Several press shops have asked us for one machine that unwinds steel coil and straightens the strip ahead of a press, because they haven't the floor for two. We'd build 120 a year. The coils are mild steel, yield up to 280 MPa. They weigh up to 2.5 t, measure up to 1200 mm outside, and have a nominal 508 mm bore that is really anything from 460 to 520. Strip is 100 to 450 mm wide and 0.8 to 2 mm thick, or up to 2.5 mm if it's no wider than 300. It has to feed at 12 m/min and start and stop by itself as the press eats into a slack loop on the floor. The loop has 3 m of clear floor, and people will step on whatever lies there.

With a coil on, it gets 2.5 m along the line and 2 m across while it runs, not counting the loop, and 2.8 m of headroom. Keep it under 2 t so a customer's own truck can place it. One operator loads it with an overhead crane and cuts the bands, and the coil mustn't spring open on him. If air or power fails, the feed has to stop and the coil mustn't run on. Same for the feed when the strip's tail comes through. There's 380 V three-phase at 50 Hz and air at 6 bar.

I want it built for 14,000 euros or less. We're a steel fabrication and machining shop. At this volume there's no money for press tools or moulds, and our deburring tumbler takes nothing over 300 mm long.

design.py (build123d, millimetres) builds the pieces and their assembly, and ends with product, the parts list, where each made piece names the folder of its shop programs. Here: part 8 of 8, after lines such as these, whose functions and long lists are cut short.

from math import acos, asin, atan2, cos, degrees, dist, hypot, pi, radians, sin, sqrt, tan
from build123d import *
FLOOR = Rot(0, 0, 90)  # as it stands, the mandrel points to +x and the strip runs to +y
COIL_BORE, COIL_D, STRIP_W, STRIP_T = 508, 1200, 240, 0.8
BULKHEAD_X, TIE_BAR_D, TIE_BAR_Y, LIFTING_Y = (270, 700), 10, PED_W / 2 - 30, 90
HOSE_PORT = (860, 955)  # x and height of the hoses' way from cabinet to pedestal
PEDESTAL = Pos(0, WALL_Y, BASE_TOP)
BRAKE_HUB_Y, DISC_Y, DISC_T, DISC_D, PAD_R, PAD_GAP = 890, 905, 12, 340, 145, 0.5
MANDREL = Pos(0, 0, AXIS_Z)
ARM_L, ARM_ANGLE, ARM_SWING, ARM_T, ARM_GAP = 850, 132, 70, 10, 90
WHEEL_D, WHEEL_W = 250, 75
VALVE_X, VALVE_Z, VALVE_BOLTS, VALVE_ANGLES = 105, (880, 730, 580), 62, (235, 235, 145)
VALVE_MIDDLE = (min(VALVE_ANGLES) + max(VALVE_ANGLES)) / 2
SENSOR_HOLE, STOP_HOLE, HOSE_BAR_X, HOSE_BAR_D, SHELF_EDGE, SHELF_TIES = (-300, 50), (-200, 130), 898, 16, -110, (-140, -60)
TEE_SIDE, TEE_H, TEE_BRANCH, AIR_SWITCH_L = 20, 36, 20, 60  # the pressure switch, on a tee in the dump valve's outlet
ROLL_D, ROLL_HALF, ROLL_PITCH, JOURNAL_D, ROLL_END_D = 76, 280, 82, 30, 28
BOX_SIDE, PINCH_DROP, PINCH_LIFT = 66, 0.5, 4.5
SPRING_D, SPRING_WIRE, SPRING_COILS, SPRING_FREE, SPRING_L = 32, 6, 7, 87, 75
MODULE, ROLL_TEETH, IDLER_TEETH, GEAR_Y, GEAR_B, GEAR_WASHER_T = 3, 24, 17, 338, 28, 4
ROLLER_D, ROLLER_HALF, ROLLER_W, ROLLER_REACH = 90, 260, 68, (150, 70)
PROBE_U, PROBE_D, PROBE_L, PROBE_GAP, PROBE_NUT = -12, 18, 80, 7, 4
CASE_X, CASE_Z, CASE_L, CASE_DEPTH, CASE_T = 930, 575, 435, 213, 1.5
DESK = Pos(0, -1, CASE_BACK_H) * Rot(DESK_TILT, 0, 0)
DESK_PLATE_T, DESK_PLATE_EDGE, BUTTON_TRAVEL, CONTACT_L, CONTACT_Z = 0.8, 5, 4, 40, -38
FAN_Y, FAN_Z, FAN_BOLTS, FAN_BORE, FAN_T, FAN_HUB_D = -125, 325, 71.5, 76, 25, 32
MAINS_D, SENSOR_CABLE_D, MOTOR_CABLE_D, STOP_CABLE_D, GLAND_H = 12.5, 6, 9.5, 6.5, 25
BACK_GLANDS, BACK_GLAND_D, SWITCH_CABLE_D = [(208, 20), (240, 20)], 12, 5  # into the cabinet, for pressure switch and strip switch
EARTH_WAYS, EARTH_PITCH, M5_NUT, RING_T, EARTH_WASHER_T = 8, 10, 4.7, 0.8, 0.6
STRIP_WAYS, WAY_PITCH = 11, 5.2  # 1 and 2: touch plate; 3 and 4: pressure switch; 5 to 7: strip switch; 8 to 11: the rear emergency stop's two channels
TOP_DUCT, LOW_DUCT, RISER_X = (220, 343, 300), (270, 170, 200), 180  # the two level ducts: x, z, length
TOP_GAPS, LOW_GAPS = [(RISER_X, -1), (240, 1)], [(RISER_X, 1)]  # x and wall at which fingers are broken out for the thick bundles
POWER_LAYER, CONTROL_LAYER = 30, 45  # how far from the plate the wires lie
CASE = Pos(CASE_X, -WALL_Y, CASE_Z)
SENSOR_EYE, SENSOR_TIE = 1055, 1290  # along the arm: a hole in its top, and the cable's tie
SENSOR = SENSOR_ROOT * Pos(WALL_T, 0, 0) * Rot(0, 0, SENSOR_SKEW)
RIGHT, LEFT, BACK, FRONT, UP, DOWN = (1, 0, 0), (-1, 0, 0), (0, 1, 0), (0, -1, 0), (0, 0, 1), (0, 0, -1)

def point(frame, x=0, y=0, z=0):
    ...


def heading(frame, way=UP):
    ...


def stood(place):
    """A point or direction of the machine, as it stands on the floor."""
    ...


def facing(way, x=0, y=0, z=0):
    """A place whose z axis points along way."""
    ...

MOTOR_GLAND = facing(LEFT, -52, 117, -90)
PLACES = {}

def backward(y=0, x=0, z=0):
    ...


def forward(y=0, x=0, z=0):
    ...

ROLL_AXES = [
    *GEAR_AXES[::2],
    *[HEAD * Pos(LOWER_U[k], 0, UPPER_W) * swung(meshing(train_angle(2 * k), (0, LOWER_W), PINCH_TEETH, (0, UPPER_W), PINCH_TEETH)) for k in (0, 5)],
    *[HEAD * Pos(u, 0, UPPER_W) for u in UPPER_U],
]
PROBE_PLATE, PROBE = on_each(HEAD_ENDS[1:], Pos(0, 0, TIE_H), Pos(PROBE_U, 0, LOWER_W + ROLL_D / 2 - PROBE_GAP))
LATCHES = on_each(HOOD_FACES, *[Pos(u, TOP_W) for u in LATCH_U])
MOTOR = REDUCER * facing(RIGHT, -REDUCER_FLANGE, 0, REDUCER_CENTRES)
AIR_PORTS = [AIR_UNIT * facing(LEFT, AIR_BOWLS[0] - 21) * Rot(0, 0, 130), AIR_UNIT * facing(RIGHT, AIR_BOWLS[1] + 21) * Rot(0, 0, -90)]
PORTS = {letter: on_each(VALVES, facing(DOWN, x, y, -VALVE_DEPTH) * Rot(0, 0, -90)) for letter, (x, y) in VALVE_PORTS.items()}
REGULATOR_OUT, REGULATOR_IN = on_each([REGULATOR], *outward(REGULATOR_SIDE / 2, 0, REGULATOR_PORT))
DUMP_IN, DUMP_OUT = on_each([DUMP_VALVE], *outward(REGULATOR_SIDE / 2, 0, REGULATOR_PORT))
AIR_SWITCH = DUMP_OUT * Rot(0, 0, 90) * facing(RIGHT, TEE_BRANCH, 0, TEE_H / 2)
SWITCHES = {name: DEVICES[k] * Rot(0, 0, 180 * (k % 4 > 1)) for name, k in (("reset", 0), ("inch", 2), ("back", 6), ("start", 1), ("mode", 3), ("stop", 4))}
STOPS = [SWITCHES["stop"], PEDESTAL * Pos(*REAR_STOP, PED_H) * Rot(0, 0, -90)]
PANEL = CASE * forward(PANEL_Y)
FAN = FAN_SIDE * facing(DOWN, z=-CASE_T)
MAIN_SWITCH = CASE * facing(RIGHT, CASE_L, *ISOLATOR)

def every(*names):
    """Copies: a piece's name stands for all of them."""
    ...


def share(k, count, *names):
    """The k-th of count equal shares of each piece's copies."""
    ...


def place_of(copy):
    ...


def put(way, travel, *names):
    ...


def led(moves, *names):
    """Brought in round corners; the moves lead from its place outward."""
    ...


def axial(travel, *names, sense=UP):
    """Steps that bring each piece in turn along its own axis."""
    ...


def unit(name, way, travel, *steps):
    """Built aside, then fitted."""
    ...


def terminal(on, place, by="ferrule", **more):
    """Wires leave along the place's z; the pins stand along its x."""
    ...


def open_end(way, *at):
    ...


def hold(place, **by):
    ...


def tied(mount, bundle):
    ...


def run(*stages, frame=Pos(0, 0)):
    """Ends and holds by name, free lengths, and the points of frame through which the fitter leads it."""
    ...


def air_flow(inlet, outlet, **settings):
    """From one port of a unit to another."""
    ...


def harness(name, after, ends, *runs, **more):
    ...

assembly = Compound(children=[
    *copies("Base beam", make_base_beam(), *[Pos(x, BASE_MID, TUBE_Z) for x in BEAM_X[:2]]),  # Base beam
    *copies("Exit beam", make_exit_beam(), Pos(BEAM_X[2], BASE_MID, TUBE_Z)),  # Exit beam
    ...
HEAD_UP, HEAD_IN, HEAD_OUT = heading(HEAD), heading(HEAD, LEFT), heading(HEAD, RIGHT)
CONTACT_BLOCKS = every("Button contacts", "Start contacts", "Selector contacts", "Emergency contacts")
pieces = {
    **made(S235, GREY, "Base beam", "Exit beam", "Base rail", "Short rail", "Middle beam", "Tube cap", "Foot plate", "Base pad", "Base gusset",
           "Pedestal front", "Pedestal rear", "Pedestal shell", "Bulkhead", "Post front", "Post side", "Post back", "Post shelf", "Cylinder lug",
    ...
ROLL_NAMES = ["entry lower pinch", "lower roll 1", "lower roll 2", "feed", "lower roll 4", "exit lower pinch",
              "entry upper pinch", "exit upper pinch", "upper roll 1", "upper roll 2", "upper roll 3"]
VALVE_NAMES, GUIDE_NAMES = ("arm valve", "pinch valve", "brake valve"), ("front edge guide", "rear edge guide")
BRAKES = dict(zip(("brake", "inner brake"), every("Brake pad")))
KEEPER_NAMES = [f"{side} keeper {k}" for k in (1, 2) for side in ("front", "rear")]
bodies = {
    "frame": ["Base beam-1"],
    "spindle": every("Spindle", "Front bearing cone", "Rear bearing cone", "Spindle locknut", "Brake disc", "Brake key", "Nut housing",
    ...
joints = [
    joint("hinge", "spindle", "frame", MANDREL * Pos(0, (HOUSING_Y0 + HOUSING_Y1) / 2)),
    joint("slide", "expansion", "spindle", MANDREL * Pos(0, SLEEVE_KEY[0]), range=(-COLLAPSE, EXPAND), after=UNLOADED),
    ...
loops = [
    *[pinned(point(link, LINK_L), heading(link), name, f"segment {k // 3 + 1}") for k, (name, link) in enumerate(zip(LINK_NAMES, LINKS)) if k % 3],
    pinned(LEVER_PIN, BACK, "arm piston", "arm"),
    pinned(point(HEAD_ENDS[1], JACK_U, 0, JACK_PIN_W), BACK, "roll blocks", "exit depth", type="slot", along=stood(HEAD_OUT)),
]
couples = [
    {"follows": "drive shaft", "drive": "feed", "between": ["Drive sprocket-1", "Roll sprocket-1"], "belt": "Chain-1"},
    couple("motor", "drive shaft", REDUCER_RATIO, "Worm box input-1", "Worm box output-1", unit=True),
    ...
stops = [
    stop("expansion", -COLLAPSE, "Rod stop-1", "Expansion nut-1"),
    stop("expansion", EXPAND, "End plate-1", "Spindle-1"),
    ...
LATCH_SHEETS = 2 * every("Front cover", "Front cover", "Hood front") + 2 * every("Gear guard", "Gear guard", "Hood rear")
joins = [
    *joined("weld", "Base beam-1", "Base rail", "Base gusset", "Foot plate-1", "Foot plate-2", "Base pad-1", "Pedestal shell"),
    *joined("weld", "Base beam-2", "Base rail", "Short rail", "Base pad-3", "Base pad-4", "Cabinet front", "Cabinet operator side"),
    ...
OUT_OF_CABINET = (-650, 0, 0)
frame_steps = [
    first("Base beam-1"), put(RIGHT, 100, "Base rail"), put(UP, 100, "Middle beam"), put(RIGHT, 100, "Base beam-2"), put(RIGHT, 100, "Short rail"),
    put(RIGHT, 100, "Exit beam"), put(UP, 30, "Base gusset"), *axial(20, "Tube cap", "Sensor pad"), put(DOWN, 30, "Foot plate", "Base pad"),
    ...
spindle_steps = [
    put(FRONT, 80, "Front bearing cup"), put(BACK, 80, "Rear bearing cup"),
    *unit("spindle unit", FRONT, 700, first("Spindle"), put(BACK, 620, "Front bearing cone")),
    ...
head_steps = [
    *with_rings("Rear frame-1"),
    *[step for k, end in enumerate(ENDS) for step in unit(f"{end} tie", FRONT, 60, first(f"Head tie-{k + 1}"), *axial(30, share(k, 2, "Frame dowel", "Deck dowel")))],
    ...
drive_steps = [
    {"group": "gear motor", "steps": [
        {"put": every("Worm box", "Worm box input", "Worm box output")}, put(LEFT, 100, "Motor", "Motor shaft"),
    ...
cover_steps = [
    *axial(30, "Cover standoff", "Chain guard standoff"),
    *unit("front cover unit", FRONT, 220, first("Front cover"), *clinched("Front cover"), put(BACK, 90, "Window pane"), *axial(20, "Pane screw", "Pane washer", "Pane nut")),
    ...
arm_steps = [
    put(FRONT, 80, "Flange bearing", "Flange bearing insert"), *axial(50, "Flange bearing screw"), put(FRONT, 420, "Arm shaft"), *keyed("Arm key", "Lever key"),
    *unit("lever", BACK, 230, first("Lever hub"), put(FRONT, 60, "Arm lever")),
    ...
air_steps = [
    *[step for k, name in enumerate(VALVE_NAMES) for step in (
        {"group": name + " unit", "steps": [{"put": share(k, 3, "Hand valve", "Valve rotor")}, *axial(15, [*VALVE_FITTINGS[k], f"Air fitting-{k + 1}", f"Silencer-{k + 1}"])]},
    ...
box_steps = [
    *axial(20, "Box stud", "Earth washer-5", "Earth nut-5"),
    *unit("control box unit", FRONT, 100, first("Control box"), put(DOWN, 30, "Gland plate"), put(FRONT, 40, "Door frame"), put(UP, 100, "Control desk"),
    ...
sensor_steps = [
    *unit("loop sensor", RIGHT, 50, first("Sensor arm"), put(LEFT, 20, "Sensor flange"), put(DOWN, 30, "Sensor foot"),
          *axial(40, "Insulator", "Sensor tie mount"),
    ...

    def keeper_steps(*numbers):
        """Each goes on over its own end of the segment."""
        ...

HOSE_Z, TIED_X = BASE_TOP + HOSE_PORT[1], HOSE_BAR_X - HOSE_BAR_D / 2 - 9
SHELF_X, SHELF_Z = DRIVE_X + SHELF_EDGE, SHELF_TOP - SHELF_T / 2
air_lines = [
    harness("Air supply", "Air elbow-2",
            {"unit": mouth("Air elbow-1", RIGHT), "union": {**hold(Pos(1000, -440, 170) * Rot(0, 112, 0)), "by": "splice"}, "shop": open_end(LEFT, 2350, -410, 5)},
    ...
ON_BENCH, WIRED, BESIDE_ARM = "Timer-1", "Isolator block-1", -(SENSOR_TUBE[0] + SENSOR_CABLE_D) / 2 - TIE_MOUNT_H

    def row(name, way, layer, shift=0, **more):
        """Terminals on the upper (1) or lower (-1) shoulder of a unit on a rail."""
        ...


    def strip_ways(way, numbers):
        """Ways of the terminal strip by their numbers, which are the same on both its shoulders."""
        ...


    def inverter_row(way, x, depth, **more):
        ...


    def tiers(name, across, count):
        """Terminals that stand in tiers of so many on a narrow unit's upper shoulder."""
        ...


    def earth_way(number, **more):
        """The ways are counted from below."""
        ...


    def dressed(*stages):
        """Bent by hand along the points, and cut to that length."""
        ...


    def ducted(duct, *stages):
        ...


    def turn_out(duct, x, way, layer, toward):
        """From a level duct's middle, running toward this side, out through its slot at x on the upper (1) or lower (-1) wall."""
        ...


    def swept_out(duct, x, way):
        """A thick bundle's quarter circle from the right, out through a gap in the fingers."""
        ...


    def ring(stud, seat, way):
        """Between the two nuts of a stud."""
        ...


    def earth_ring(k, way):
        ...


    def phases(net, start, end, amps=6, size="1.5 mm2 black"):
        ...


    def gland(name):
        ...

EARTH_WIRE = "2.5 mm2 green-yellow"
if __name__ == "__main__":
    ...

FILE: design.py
    # Pins 1 and 2 are a unit's supply or coil, or a button's first contact. Safety relay: 3 to 6 channels, 7 and 8 outputs, 9 and 10 reset loop.
    # Contactor ("coil"): 3-4 NC. Run relay: 3-4 NO, 5-6 NC. Start button: 3-4 NC, 5 and 6 lamp.
    CONTROL_NETS = {
        "+24V": ["supply.1 fan.1", "supply.1 safety.1 relay.1"], "0V>PE": ["inverter.3 earth.1"],
        "0V": ["supply.2 coil.2 start.6 fan.2", "supply.2 strip.6 safety.2 relay.2 run.2 timer.2 inverter.3"],
        "A1": ["safety.3 stop.1"], "A2": ["stop.2 strip.8"], "A3": ["strip.9 safety.4"], "B1": ["safety.5 stop.3"], "B2": ["stop.4 strip.10"], "B3": ["strip.11 safety.6"],
        "R1": ["safety.9 reset.1"], "R2": ["reset.2 start.3"], "R3": ["start.4 coil.3"], "R4": ["coil.4 run.5"], "R5": ["run.6 safety.10"],
        "TORQUE": ["safety.8 inverter.5"], "ON": ["coil.1 safety.7 strip.3"], "AIR": ["strip.4 mode.1"],
        "HAND": ["mode.2 inch.1 back.1 inverter.4"], "AUTO": ["mode.3 strip.5"], "LOADED": ["strip.7 run.3 start.1"],
        "RUN": ["start.2 run.4 relay.5 timer.3 run.1 start.5"],
        "SENSE": ["relay.3 strip.1"], "LOOP": ["relay.4 strip.2"], "LIFTED": ["relay.6 timer.1"],
        "FORWARD": ["timer.4 inverter.1 inch.2"], "REVERSE": ["back.2 inverter.2"],
    }
    CONTROL_FORKS = {"left": (165, TOP_DUCT), "centre": (200, TOP_DUCT), "right": (260, TOP_DUCT), "low": (215, LOW_DUCT), "next": (255, LOW_DUCT), "last": (295, LOW_DUCT)}
    control_runs = [
        dressed("left", *turn_out(TOP_DUCT, 140, -1, CONTROL_LAYER, -1), (135, 305, 110), "inverter"),
        dressed("left", *turn_out(TOP_DUCT, 80, -1, CONTROL_LAYER, -1), (40, 290, 20), (24, 235, 9), (28, 220, 9), "earth"),
        dressed("left", (55, TOP_DUCT[1], CONTROL_LAYER), (50, 328, 105), "fan"),
        ducted("Top", "left", "centre"), ducted("Top", "centre", "right"),
        ducted("Top", "centre", *turn_out(TOP_DUCT, 220, -1, CONTROL_LAYER, 1), "supply"),
        ducted("Top", "right", *turn_out(TOP_DUCT, 280, -1, CONTROL_LAYER, 1), "coil"),
        dressed("right", *swept_out(TOP_DUCT, *TOP_GAPS[1]), (222, 400, 60), "desk"),
        ducted("Upright", "centre", *swept_out(TOP_DUCT, *TOP_GAPS[0]), *swept_out(LOW_DUCT, *LOW_GAPS[0])[::-1], "low"),
        dressed("low", *turn_out(LOW_DUCT, 240, -1, CONTROL_LAYER, 1), "strip"), ducted("Low", "low", "next"),
        ducted("Low", "next", *turn_out(LOW_DUCT, 280, -1, CONTROL_LAYER, 1), "safety"), ducted("Low", "next", "last"),
        ducted("Low", "last", *turn_out(LOW_DUCT, 320, -1, CONTROL_LAYER, 1), "relay"),
        ducted("Low", "last", *turn_out(LOW_DUCT, 340, -1, CONTROL_LAYER, 1), "run"),
        ducted("Low", "last", *turn_out(LOW_DUCT, 360, -1, CONTROL_LAYER, 1), "timer"),
        *[run(fork, length, end) for fork, branches in (("desk", {"near tie": 60, "far tie": 60, "start": 48, "inch": 48, "back": 80}), ("near tie", {"reset": 95, "stop": 95}),
                                                        ("far tie", {"mode": 95})) for end, length in branches.items()],
    ]
    wiring = [
        harness("Mains cable", WIRED,
                {"shop": open_end(RIGHT, 200, -903, 7), "jacket": {**hold(PANEL * backward(24, 75, 41.5)), "by": "strip"},
                 "isolator": terminal(WIRED, MAIN_SWITCH * forward(-30, 0, -43), pitch=14), "earth": earth_way(3)},
                run("shop", 2925, (550, -893, 7), (810, -766, 20), (800, -546, 7), (620, -522, 7), (623, -709, 7), (850, -803, 7), (1130, -744, 7), (1265, -580, 7),
                    (1180, -450, 30), (1035, -462, 160), (1007, -455, 335), "gland", 33, "jacket"),
                run("jacket", 175, (85, 70, 90), "tie 1", 96, "tie 2", 96, "tie 3", 140, (410, 25, 128), "tie 4", 116, "isolator", frame=PANEL),
                run("jacket", 190, (62, 62, 70), (25, 70, 135), "tie 7", 220, (12, 172, 120), (16, 177, 30), "earth", frame=PANEL),  # the slackest core
                holds={"gland": gland("Mains gland-1"), **{f"tie {k}": tied(f"Tie mount-{k}", 8) for k in (1, 2, 3, 4)}, "tie 7": tied("Tie mount-7", 4)},
                cables=[{"kind": "4x2.5 rubber cable", "d": MAINS_D, "from": "shop", "to": "jacket",
                         "cores": [["L1", "1", "1", "brown", 6], ["L2", "2", "2", "black", 6], ["L3", "3", "3", "grey", 6], ["PE", "4", "4", "green-yellow"]]}],
                wires=[*phases("L", "jacket", "isolator", size="2.5 mm2 black"), ["PE", "jacket.4", "earth.1", EARTH_WIRE]]),
        harness("Isolator wires", WIRED, {"isolator": terminal(WIRED, MAIN_SWITCH * backward(30, 0, -43), pitch=14), "breaker": row("Breaker", 1, POWER_LAYER, pitch=18)},
                dressed("isolator", (392, 310, 126), (398, 314, 50), (392, TOP_DUCT[1], POWER_LAYER), *turn_out(TOP_DUCT, 340, -1, POWER_LAYER, -1), "breaker"),
                wires=phases("1L", "isolator", "breaker", size="2.5 mm2 black")),
        harness("Breaker wires", ON_BENCH,
                {"breaker": row("Breaker", -1, POWER_LAYER, pitch=18), "contactor": row("Contactor", -1, POWER_LAYER, pitch=12), "supply": row("Power supply", -1, POWER_LAYER)},
                ducted("Low", "breaker", *turn_out(LOW_DUCT, 340, 1, POWER_LAYER, 1)[::-1], *turn_out(LOW_DUCT, 280, 1, POWER_LAYER, -1), "contactor"),
                ducted("Low", "contactor", *turn_out(LOW_DUCT, 280, 1, POWER_LAYER, 1)[::-1], *turn_out(LOW_DUCT, 220, 1, POWER_LAYER, -1), "supply"),
                wires=[*phases("2L", "breaker", "contactor"), *phases("2L", "contactor", "supply", 0.3)[:2]]),
        harness("Inverter wires", ON_BENCH, {"contactor": row("Contactor", 1, POWER_LAYER, pitch=12), "inverter": inverter_row(1, 120, 55, pitch=10)},
                ducted("Top", "contactor", *turn_out(TOP_DUCT, 280, -1, POWER_LAYER, 1)[::-1], *turn_out(TOP_DUCT, 120, -1, POWER_LAYER, -1), "inverter"),
                wires=phases("3L", "contactor", "inverter")),
        harness("Frame earth", WIRED, {"frame": earth_ring(4, LEFT), "bar": earth_way(1)},
                run("frame", 172, (13, 40, 0), (14, 130, 9), "bar", frame=PANEL), wires=[["PE", "bar.1", "frame.1", EARTH_WIRE]]),
        harness("Lower box earth", WIRED, {"box": earth_ring(0, UP), "bar": earth_way(2)},
                run("box", 80, "tie", 130, (12, 160, 60), (20, 165, 20), "bar", frame=PANEL), holds={"tie": tied("Tie mount-8", 4)}, wires=[["PE", "bar.1", "box.1", EARTH_WIRE]]),
        harness("Upper box earth", WIRED, {"box": earth_ring(1, DOWN), "bar": earth_way(4)},
                run("box", 150, (12, 205, 75), (14, 187, 25), "bar", frame=PANEL), wires=[["PE", "bar.1", "box.1", EARTH_WIRE]]),
        harness("Inverter earth", ON_BENCH, {"bar": earth_way(5), "inverter": inverter_row(1, 80, 55)},
                run("bar", 180, (24, 205, 25), (42, 275, 52), (66, 296, 55), "inverter", frame=PANEL), wires=[["PE", "bar.1", "inverter.1", EARTH_WIRE]]),
        harness("Door earth", "@door", {"box": earth_ring(2, DOWN), "door": earth_ring(3, RIGHT)},
                run("box", 160, (412, -168, 120), (408, -182, 90), "door", frame=CASE), wires=[["PE", "box.1", "door.1", "2.5 mm2 flex green-yellow"]]),
        harness("Control wiring", WIRED,
                {**{name: terminal(copy, place_of(copy) * facing(RIGHT, CONTACT_L / 2, 0, CONTACT_Z), pitch=5 if name == "start" else 8, after=copy)
                    for name, copy in zip(SWITCHES, CONTACT_BLOCKS)},
                 "fan": terminal("Fan-1", FAN * Pos(0, 0, FAN_T), "lead"), "inverter": inverter_row(1, 130, 120), "earth": earth_way(7.5, pitch=EARTH_PITCH, after=ON_BENCH),
                 "supply": row("Power supply", 1, CONTROL_LAYER), "coil": row("Contactor", 1, CONTROL_LAYER, pitch=8), "strip": strip_ways(1, range(1, STRIP_WAYS + 1)),
                 "safety": tiers("Safety relay", 4, 10), "run": tiers("Run relay", 3, 6),
                 "relay": row("Relay", 1, CONTROL_LAYER, pitch=4), "timer": row("Timer", 1, CONTROL_LAYER, pitch=4)},
                *control_runs,
                holds={**{name: hold(PANEL * facing(RIGHT, x, duct[1], CONTROL_LAYER)) for name, (x, duct) in CONTROL_FORKS.items()},
                       "desk": hold(CASE * DESK * forward(-100, CASE_L / 2, -14)), "near tie": tied("Tie mount-5", 8), "far tie": tied("Tie mount-6", 5)},
                wires=[[net, start, end, "0.5 mm2 600 V " + ("green-yellow" if net.endswith("PE") else "blue"), 0.3]
                       for net, chains in CONTROL_NETS.items() for chain in chains for start, end in zip(chain.split(), chain.split()[1:])]
                + [["PE", "earth.2", "supply.3", "1.5 mm2 green-yellow"]]),
        harness("Motor cable", WIRED, {"inverter": inverter_row(-1, 138, 50, pitch=8), "motor": terminal("Motor-1", MOTOR * MOTOR_GLAND * Pos(0, 0, GLAND_H), "screw")},
                run("inverter", 120, "gland", 835, (1115, -432, 400), (1195, -430, 300), (1208, -368, 267), (1195, -280, 320), (1145, -240, 520), "shelf", 510, (1080, 0, 730), "motor"),
                holds={"gland": gland("Motor gland-1"), "shelf": hold(backward(SHELF_TIES[0], SHELF_X - MOTOR_CABLE_D / 2, SHELF_Z), tie="Drive shelf-1")},
                cables=[{"kind": "4x1.5 screened cable", "d": MOTOR_CABLE_D, "from": "inverter", "to": "motor",
                         "cores": [["U", "1", "1", "brown", 5], ["V", "2", "2", "black", 5], ["W", "3", "3", "grey", 5], ["PE", "4", "4", "green-yellow"]]}]),
        harness("Sensor cable", WIRED,
                {"strip": strip_ways(-1, (1, 2)), "jacket": {**hold(SENSOR * facing(RIGHT, SENSOR_TIE + 50, BESIDE_ARM)), "by": "strip"},
                 **{name: ring(stud, place_of(stud) * Pos(0, 0, 1), LEFT) for name, stud in zip(("out", "back"), every("Touch terminal stud"))}},
                run("strip", 73, "gland", 2070, (1138, -425, 440), (1165, -420, 320), (1193, -368, 268), (1260, -305, 200), (1372, -300, 155), (1560, -290, 20),
                    (1890, -372, 4), (2150, -300, 4), (2480, -110, 4), "arm", 50, "jacket"), run("jacket", 155, "out"), run("jacket", 145, "back"),
                holds={"gland": gland("Sensor gland-1"), "arm": tied("Sensor tie mount-1", SENSOR_CABLE_D)},
                cables=[{"kind": "2x0.75 rubber cable", "d": SENSOR_CABLE_D, "from": "strip", "to": "jacket",
                         "cores": [["SENSE", "1", "1", "brown", 0.1], ["LOOP", "2", "2", "blue", 0.1]]}],
                wires=[["SENSE", "jacket.1", "out.1", "0.75 mm2 brown", 0.1], ["LOOP", "jacket.2", "back.1", "0.75 mm2 blue", 0.1]]),
        harness("Pressure switch cable", WIRED, {"strip": strip_ways(-1, (3, 4)), "switch": terminal("Pressure switch-1", AIR_SWITCH * Pos(0, 0, AIR_SWITCH_L), "screw", pitch=4)},
                run("strip", 72, "gland", 300, (1122, -275, 570), (1170, -268, 495), "switch"), holds={"gland": gland("Switch gland-1")},
                cables=[{"kind": "2x0.5 cable", "d": SWITCH_CABLE_D, "from": "strip", "to": "switch", "cores": [["ON", "3", "1", "brown", 0.2], ["AIR", "4", "2", "blue", 0.2]]}]),
        harness("Strip switch lead", WIRED, {"strip": strip_ways(-1, (5, 6, 7)), "switch": terminal("Strip switch-1", PROBE * facing(DOWN, z=-PROBE_L), "lead")},
                run("strip", 72, "gland", 335, (1215, -290, 600), (1335, -310, 635), "lower", 262, "upper", 535, (1345, -240, 1080), (1320, -60, 1090), (1372, 0, 1090), "switch"),
                holds={"gland": gland("Switch gland-2"), **{name: tied(mount, SWITCH_CABLE_D) for name, mount in zip(("lower", "upper"), every("Cabinet tie mount"))}},
                cables=[{"kind": "3x0.34 cable", "d": SWITCH_CABLE_D, "from": "strip", "to": "switch",
                         "cores": [["AUTO", "5", "1", "brown", 0.2], ["0V", "6", "2", "blue", 0.1], ["LOADED", "7", "3", "black", 0.2]]}]),
        harness("Stop cable", "Emergency contacts-2",
                {"strip": strip_ways(-1, (8, 9, 10, 11)), "stop": terminal("Emergency contacts-2", STOPS[1] * facing(RIGHT, CONTACT_L / 2, 0, CONTACT_Z), pitch=8)},
                run("strip", 308, (1205, -414, 598), (1255, -470, 596), (1325, -475, 615), (1330, -445, 622), "gland",
                    1040, (1345, -415, 430), (1385, -385, 290), (1420, -290, 235), (1405, -212, 232), (1372, -200, 235), (1250, -170, 300), (1140, -130, 500), "shelf",
                    675, (1120, 0, 600), (980, -10, 800), (905, 60, 1010), "first", 115, "second",
                    765, (868, 368, HOSE_Z - 10), (835, 560, HOSE_Z - 20), (703, 611, HOSE_Z - 10), "bar", 320, (340, 620, 1100), "stop"),
                holds={"gland": gland("Stop gland-1"), "shelf": hold(backward(SHELF_TIES[1], SHELF_X - STOP_CABLE_D / 2, SHELF_Z), tie="Drive shelf-1"),
                       **{name: hold(backward(y, HOSE_BAR_X, HOSE_Z - (HOSE_BAR_D + STOP_CABLE_D) / 2), tie="Hose bar-1") for name, y in (("first", 145), ("second", 255))},
                       "bar": hold(PEDESTAL * facing(LEFT, 430, TIE_BAR_Y, HOSE_PORT[1] - (TIE_BAR_D + STOP_CABLE_D) / 2), tie="Bulkhead bar-1")},
                cables=[{"kind": "4x0.75 cable", "d": STOP_CABLE_D, "from": "strip", "to": "stop",
                         "cores": [[net, str(k + 8), str(k + 1), "black", 0.1] for k, net in enumerate(("A2", "A3", "B2", "B3"))]}]),
    ]

    FEED_TURN, ARM_ON_COIL = 900, 46

    def rolled(d):
        return FEED_TURN * ROLL_D / d

    product = {
        "name": "Two-in-one coil uncoiler and straightener",
        "yearly": 120,
        "pieces": pieces,
        "bodies": bodies,
        "joins": joins,
        "joints": joints,
        "stops": stops,
        "loops": loops,
        "couples": couples,
        "springs": [{"copy": f"Pinch spring-{k + 1}", "from": ["frame", point(FLOOR * seat, z=SPRING_L)], "to": ["exit pinch lift", point(FLOOR * seat)]}
                    for k, seat in enumerate(PLACES["Pinch spring"])],
        # As its lever opens, a bail leans on the catch plate and slides up it
        "followers": [{"joint": f"bail {k + 1}", "between": [*share(k, len(LATCHES), "Latch bail", "Latch catch"), f"Latch screw-{3 * k + 3}", LATCH_SHEETS[3 * k + 2]], "toward": 1}
                      for k in range(len(LATCHES))],
        "drives": [
            # 14.7 N m x 25 x 21 / 23 at 78 %; 62.6 rpm is 15 m/min
            {"joint": "feed", "by": ["Motor-1", "Motor shaft-1"], "rated": 260, "peak": 390, "speed": 376, "brake": False},
            # 2720 N on the rod side at 6 bar, on a lever arm of 146 or more
            {"joint": "arm", "by": ["Arm cylinder-1", "Arm piston-1"], "rated": 395, "peak": 440, "speed": 25, "brake": False},
            # Two pistons of 63 on rods of 16 at 6 bar, less their seals' friction
            {"joint": "entry pinch lift", "by": ["Pinch cylinder-1", "Pinch piston-1"], "rated": 3300, "peak": 3500, "speed": 30, "brake": False},
            # The springs press each pad on; 4.7 bar under its piston of 80 lifts it
            *[{"joint": name, "by": ["Brake caliper-1", pad], "rated": 2200, "peak": 2200, "speed": 10, "brake": False} for name, pad in BRAKES.items()],
            {"joint": "fan", "by": ["Fan-1", "Fan rotor-1"], "rated": 0.003, "peak": 0.005, "speed": 18000, "brake": False},
        ],
        "harnesses": air_lines + wiring,
        "tools": [{"on": "Spindle-1", "at": point(FLOOR * MANDREL), "payload_kg": 3000}],
        "order": [
            *frame_steps, *unit("head", HEAD_UP, 300, *head_steps), led([Vector(HEAD_UP) * -60, (0, 0, -250), OUT_OF_CABINET], "Deck screw"),
            *drive_steps, *air_steps, *arm_steps, *spindle_steps, *cover_steps, *sensor_steps, *box_steps,
            put(LEFT, 30, "Cabinet cover", "Pedestal cover"), put(BACK, 30, "Pedestal hatch"), *axial(20, "Cabinet cover screw", "Pedestal cover screw"),
            # The coil goes on over the collapsed mandrel, and the strip is its own outer end
            *keeper_steps(1, 3), put(FRONT, 600, "Coil"), *keeper_steps(0, 2), {"put": ["Strip-1"], "in_place": "threaded"},
        ],
        "show": [
            {"move": {"expansion": -30, **dict.fromkeys(KEEPER_NAMES[1::2], 15), "pinch valve": -90, "entry pinch lift": PINCH_LIFT, "reset button": BUTTON_TRAVEL}, "seconds": 0.8},
            {"move": {"expansion": 0, **dict.fromkeys(KEEPER_NAMES[1::2], 0), "pinch valve": 0, "entry pinch lift": 0,
                      "arm valve": -90, "reset button": 0, "selector": 90}, "seconds": 0.8},
            {"move": {"arm": ARM_ON_COIL, "start button": BUTTON_TRAVEL, "brake valve": 90, **dict.fromkeys(BRAKES, PAD_GAP)}, "seconds": 1.9},
            {"move": {"start button": 0, "feed": FEED_TURN, "spindle": rolled(COIL_D), "arm wheel": -rolled(WHEEL_D), "exit roller": rolled(ROLLER_D), "fan": 3600,
                      **{name: -FEED_TURN for name in ROLL_NAMES[8:]}}, "seconds": 3, "steady": True},
            {"move": {"arm valve": 0, "arm": 0}, "seconds": 1.9},
        ],
        "carries": [{"on": ["Segment-1", "Segment-2"], "newtons": 29400}],  # as the mandrel turns, each segment in turn takes it alone
        "spec": {
            "size": [1700, None, 2480],
            "grams": 1550000,
            "volts": 380,
            "watts": 2300,
            "mates": [
                ["Motor-1", "IEC 100 B14 motor", stood(MOTOR.position), stood(heading(MOTOR))],
                ["Worm box-1", "IEC 100 B14 input"], ["Drive shaft-1", "keyed shaft 35"], ["Drive sprocket-1", "keyed hub 35"],
                ["Drive roll-1", "keyed shaft 35"], ["Roll sprocket-1", "keyed hub 35"],
                ["Lower work roll-1", "keyed shaft 28", stood(point(ROLL_AXES[1], y=GEAR_Y)), stood(BACK)],
                ["Roll gear-1", "keyed hub 28"], ["Arm shaft-1", "keyed shaft 70"], ["Arm hub-1", "keyed hub 70"],
                ["Wheel axle-1", "shaft seat 6205"], ["Cylinder lug-1", "ISO eye 80"], ["Air unit-1", "G1/4 port"],
                ["Control box-1", "22 hole", stood(MAIN_SWITCH.position), stood(heading(MAIN_SWITCH))],
            ],
            "work": [{"drive": "arm piston", "by": "fluid", "out": "arm", "travel": ARM_SWING, "newtons": 350000, "rated": 2720}],
            "flows": [
                air_flow(*AIR_PORTS),
                *[air_flow(PORTS["P"][k], PORTS[port][k], open={name: lever - VALVE_ANGLES[k]}, shut={name: VALVE_MIDDLE - VALVE_ANGLES[k]})
                  for port, lever, count in (("A", max(VALVE_ANGLES), 2), ("B", min(VALVE_ANGLES), 3)) for k, name in enumerate(VALVE_NAMES[:count])],
                air_flow(REGULATOR_IN, REGULATOR_OUT),
                air_flow(DUMP_IN, DUMP_OUT, open={"dump valve": 0}, shut={"dump valve": 90}),
            ],
            "loads": [
                {"joint": "feed", "newton_metres": 260},
                {"on": "Upper work roll-1", "newtons": 18000, "way": stood(HEAD_UP), "at": stood(ROLL_AXES[8].position)},
                {"in": "Arm cylinder-1", "bar": 6},
            ],
        },
    }
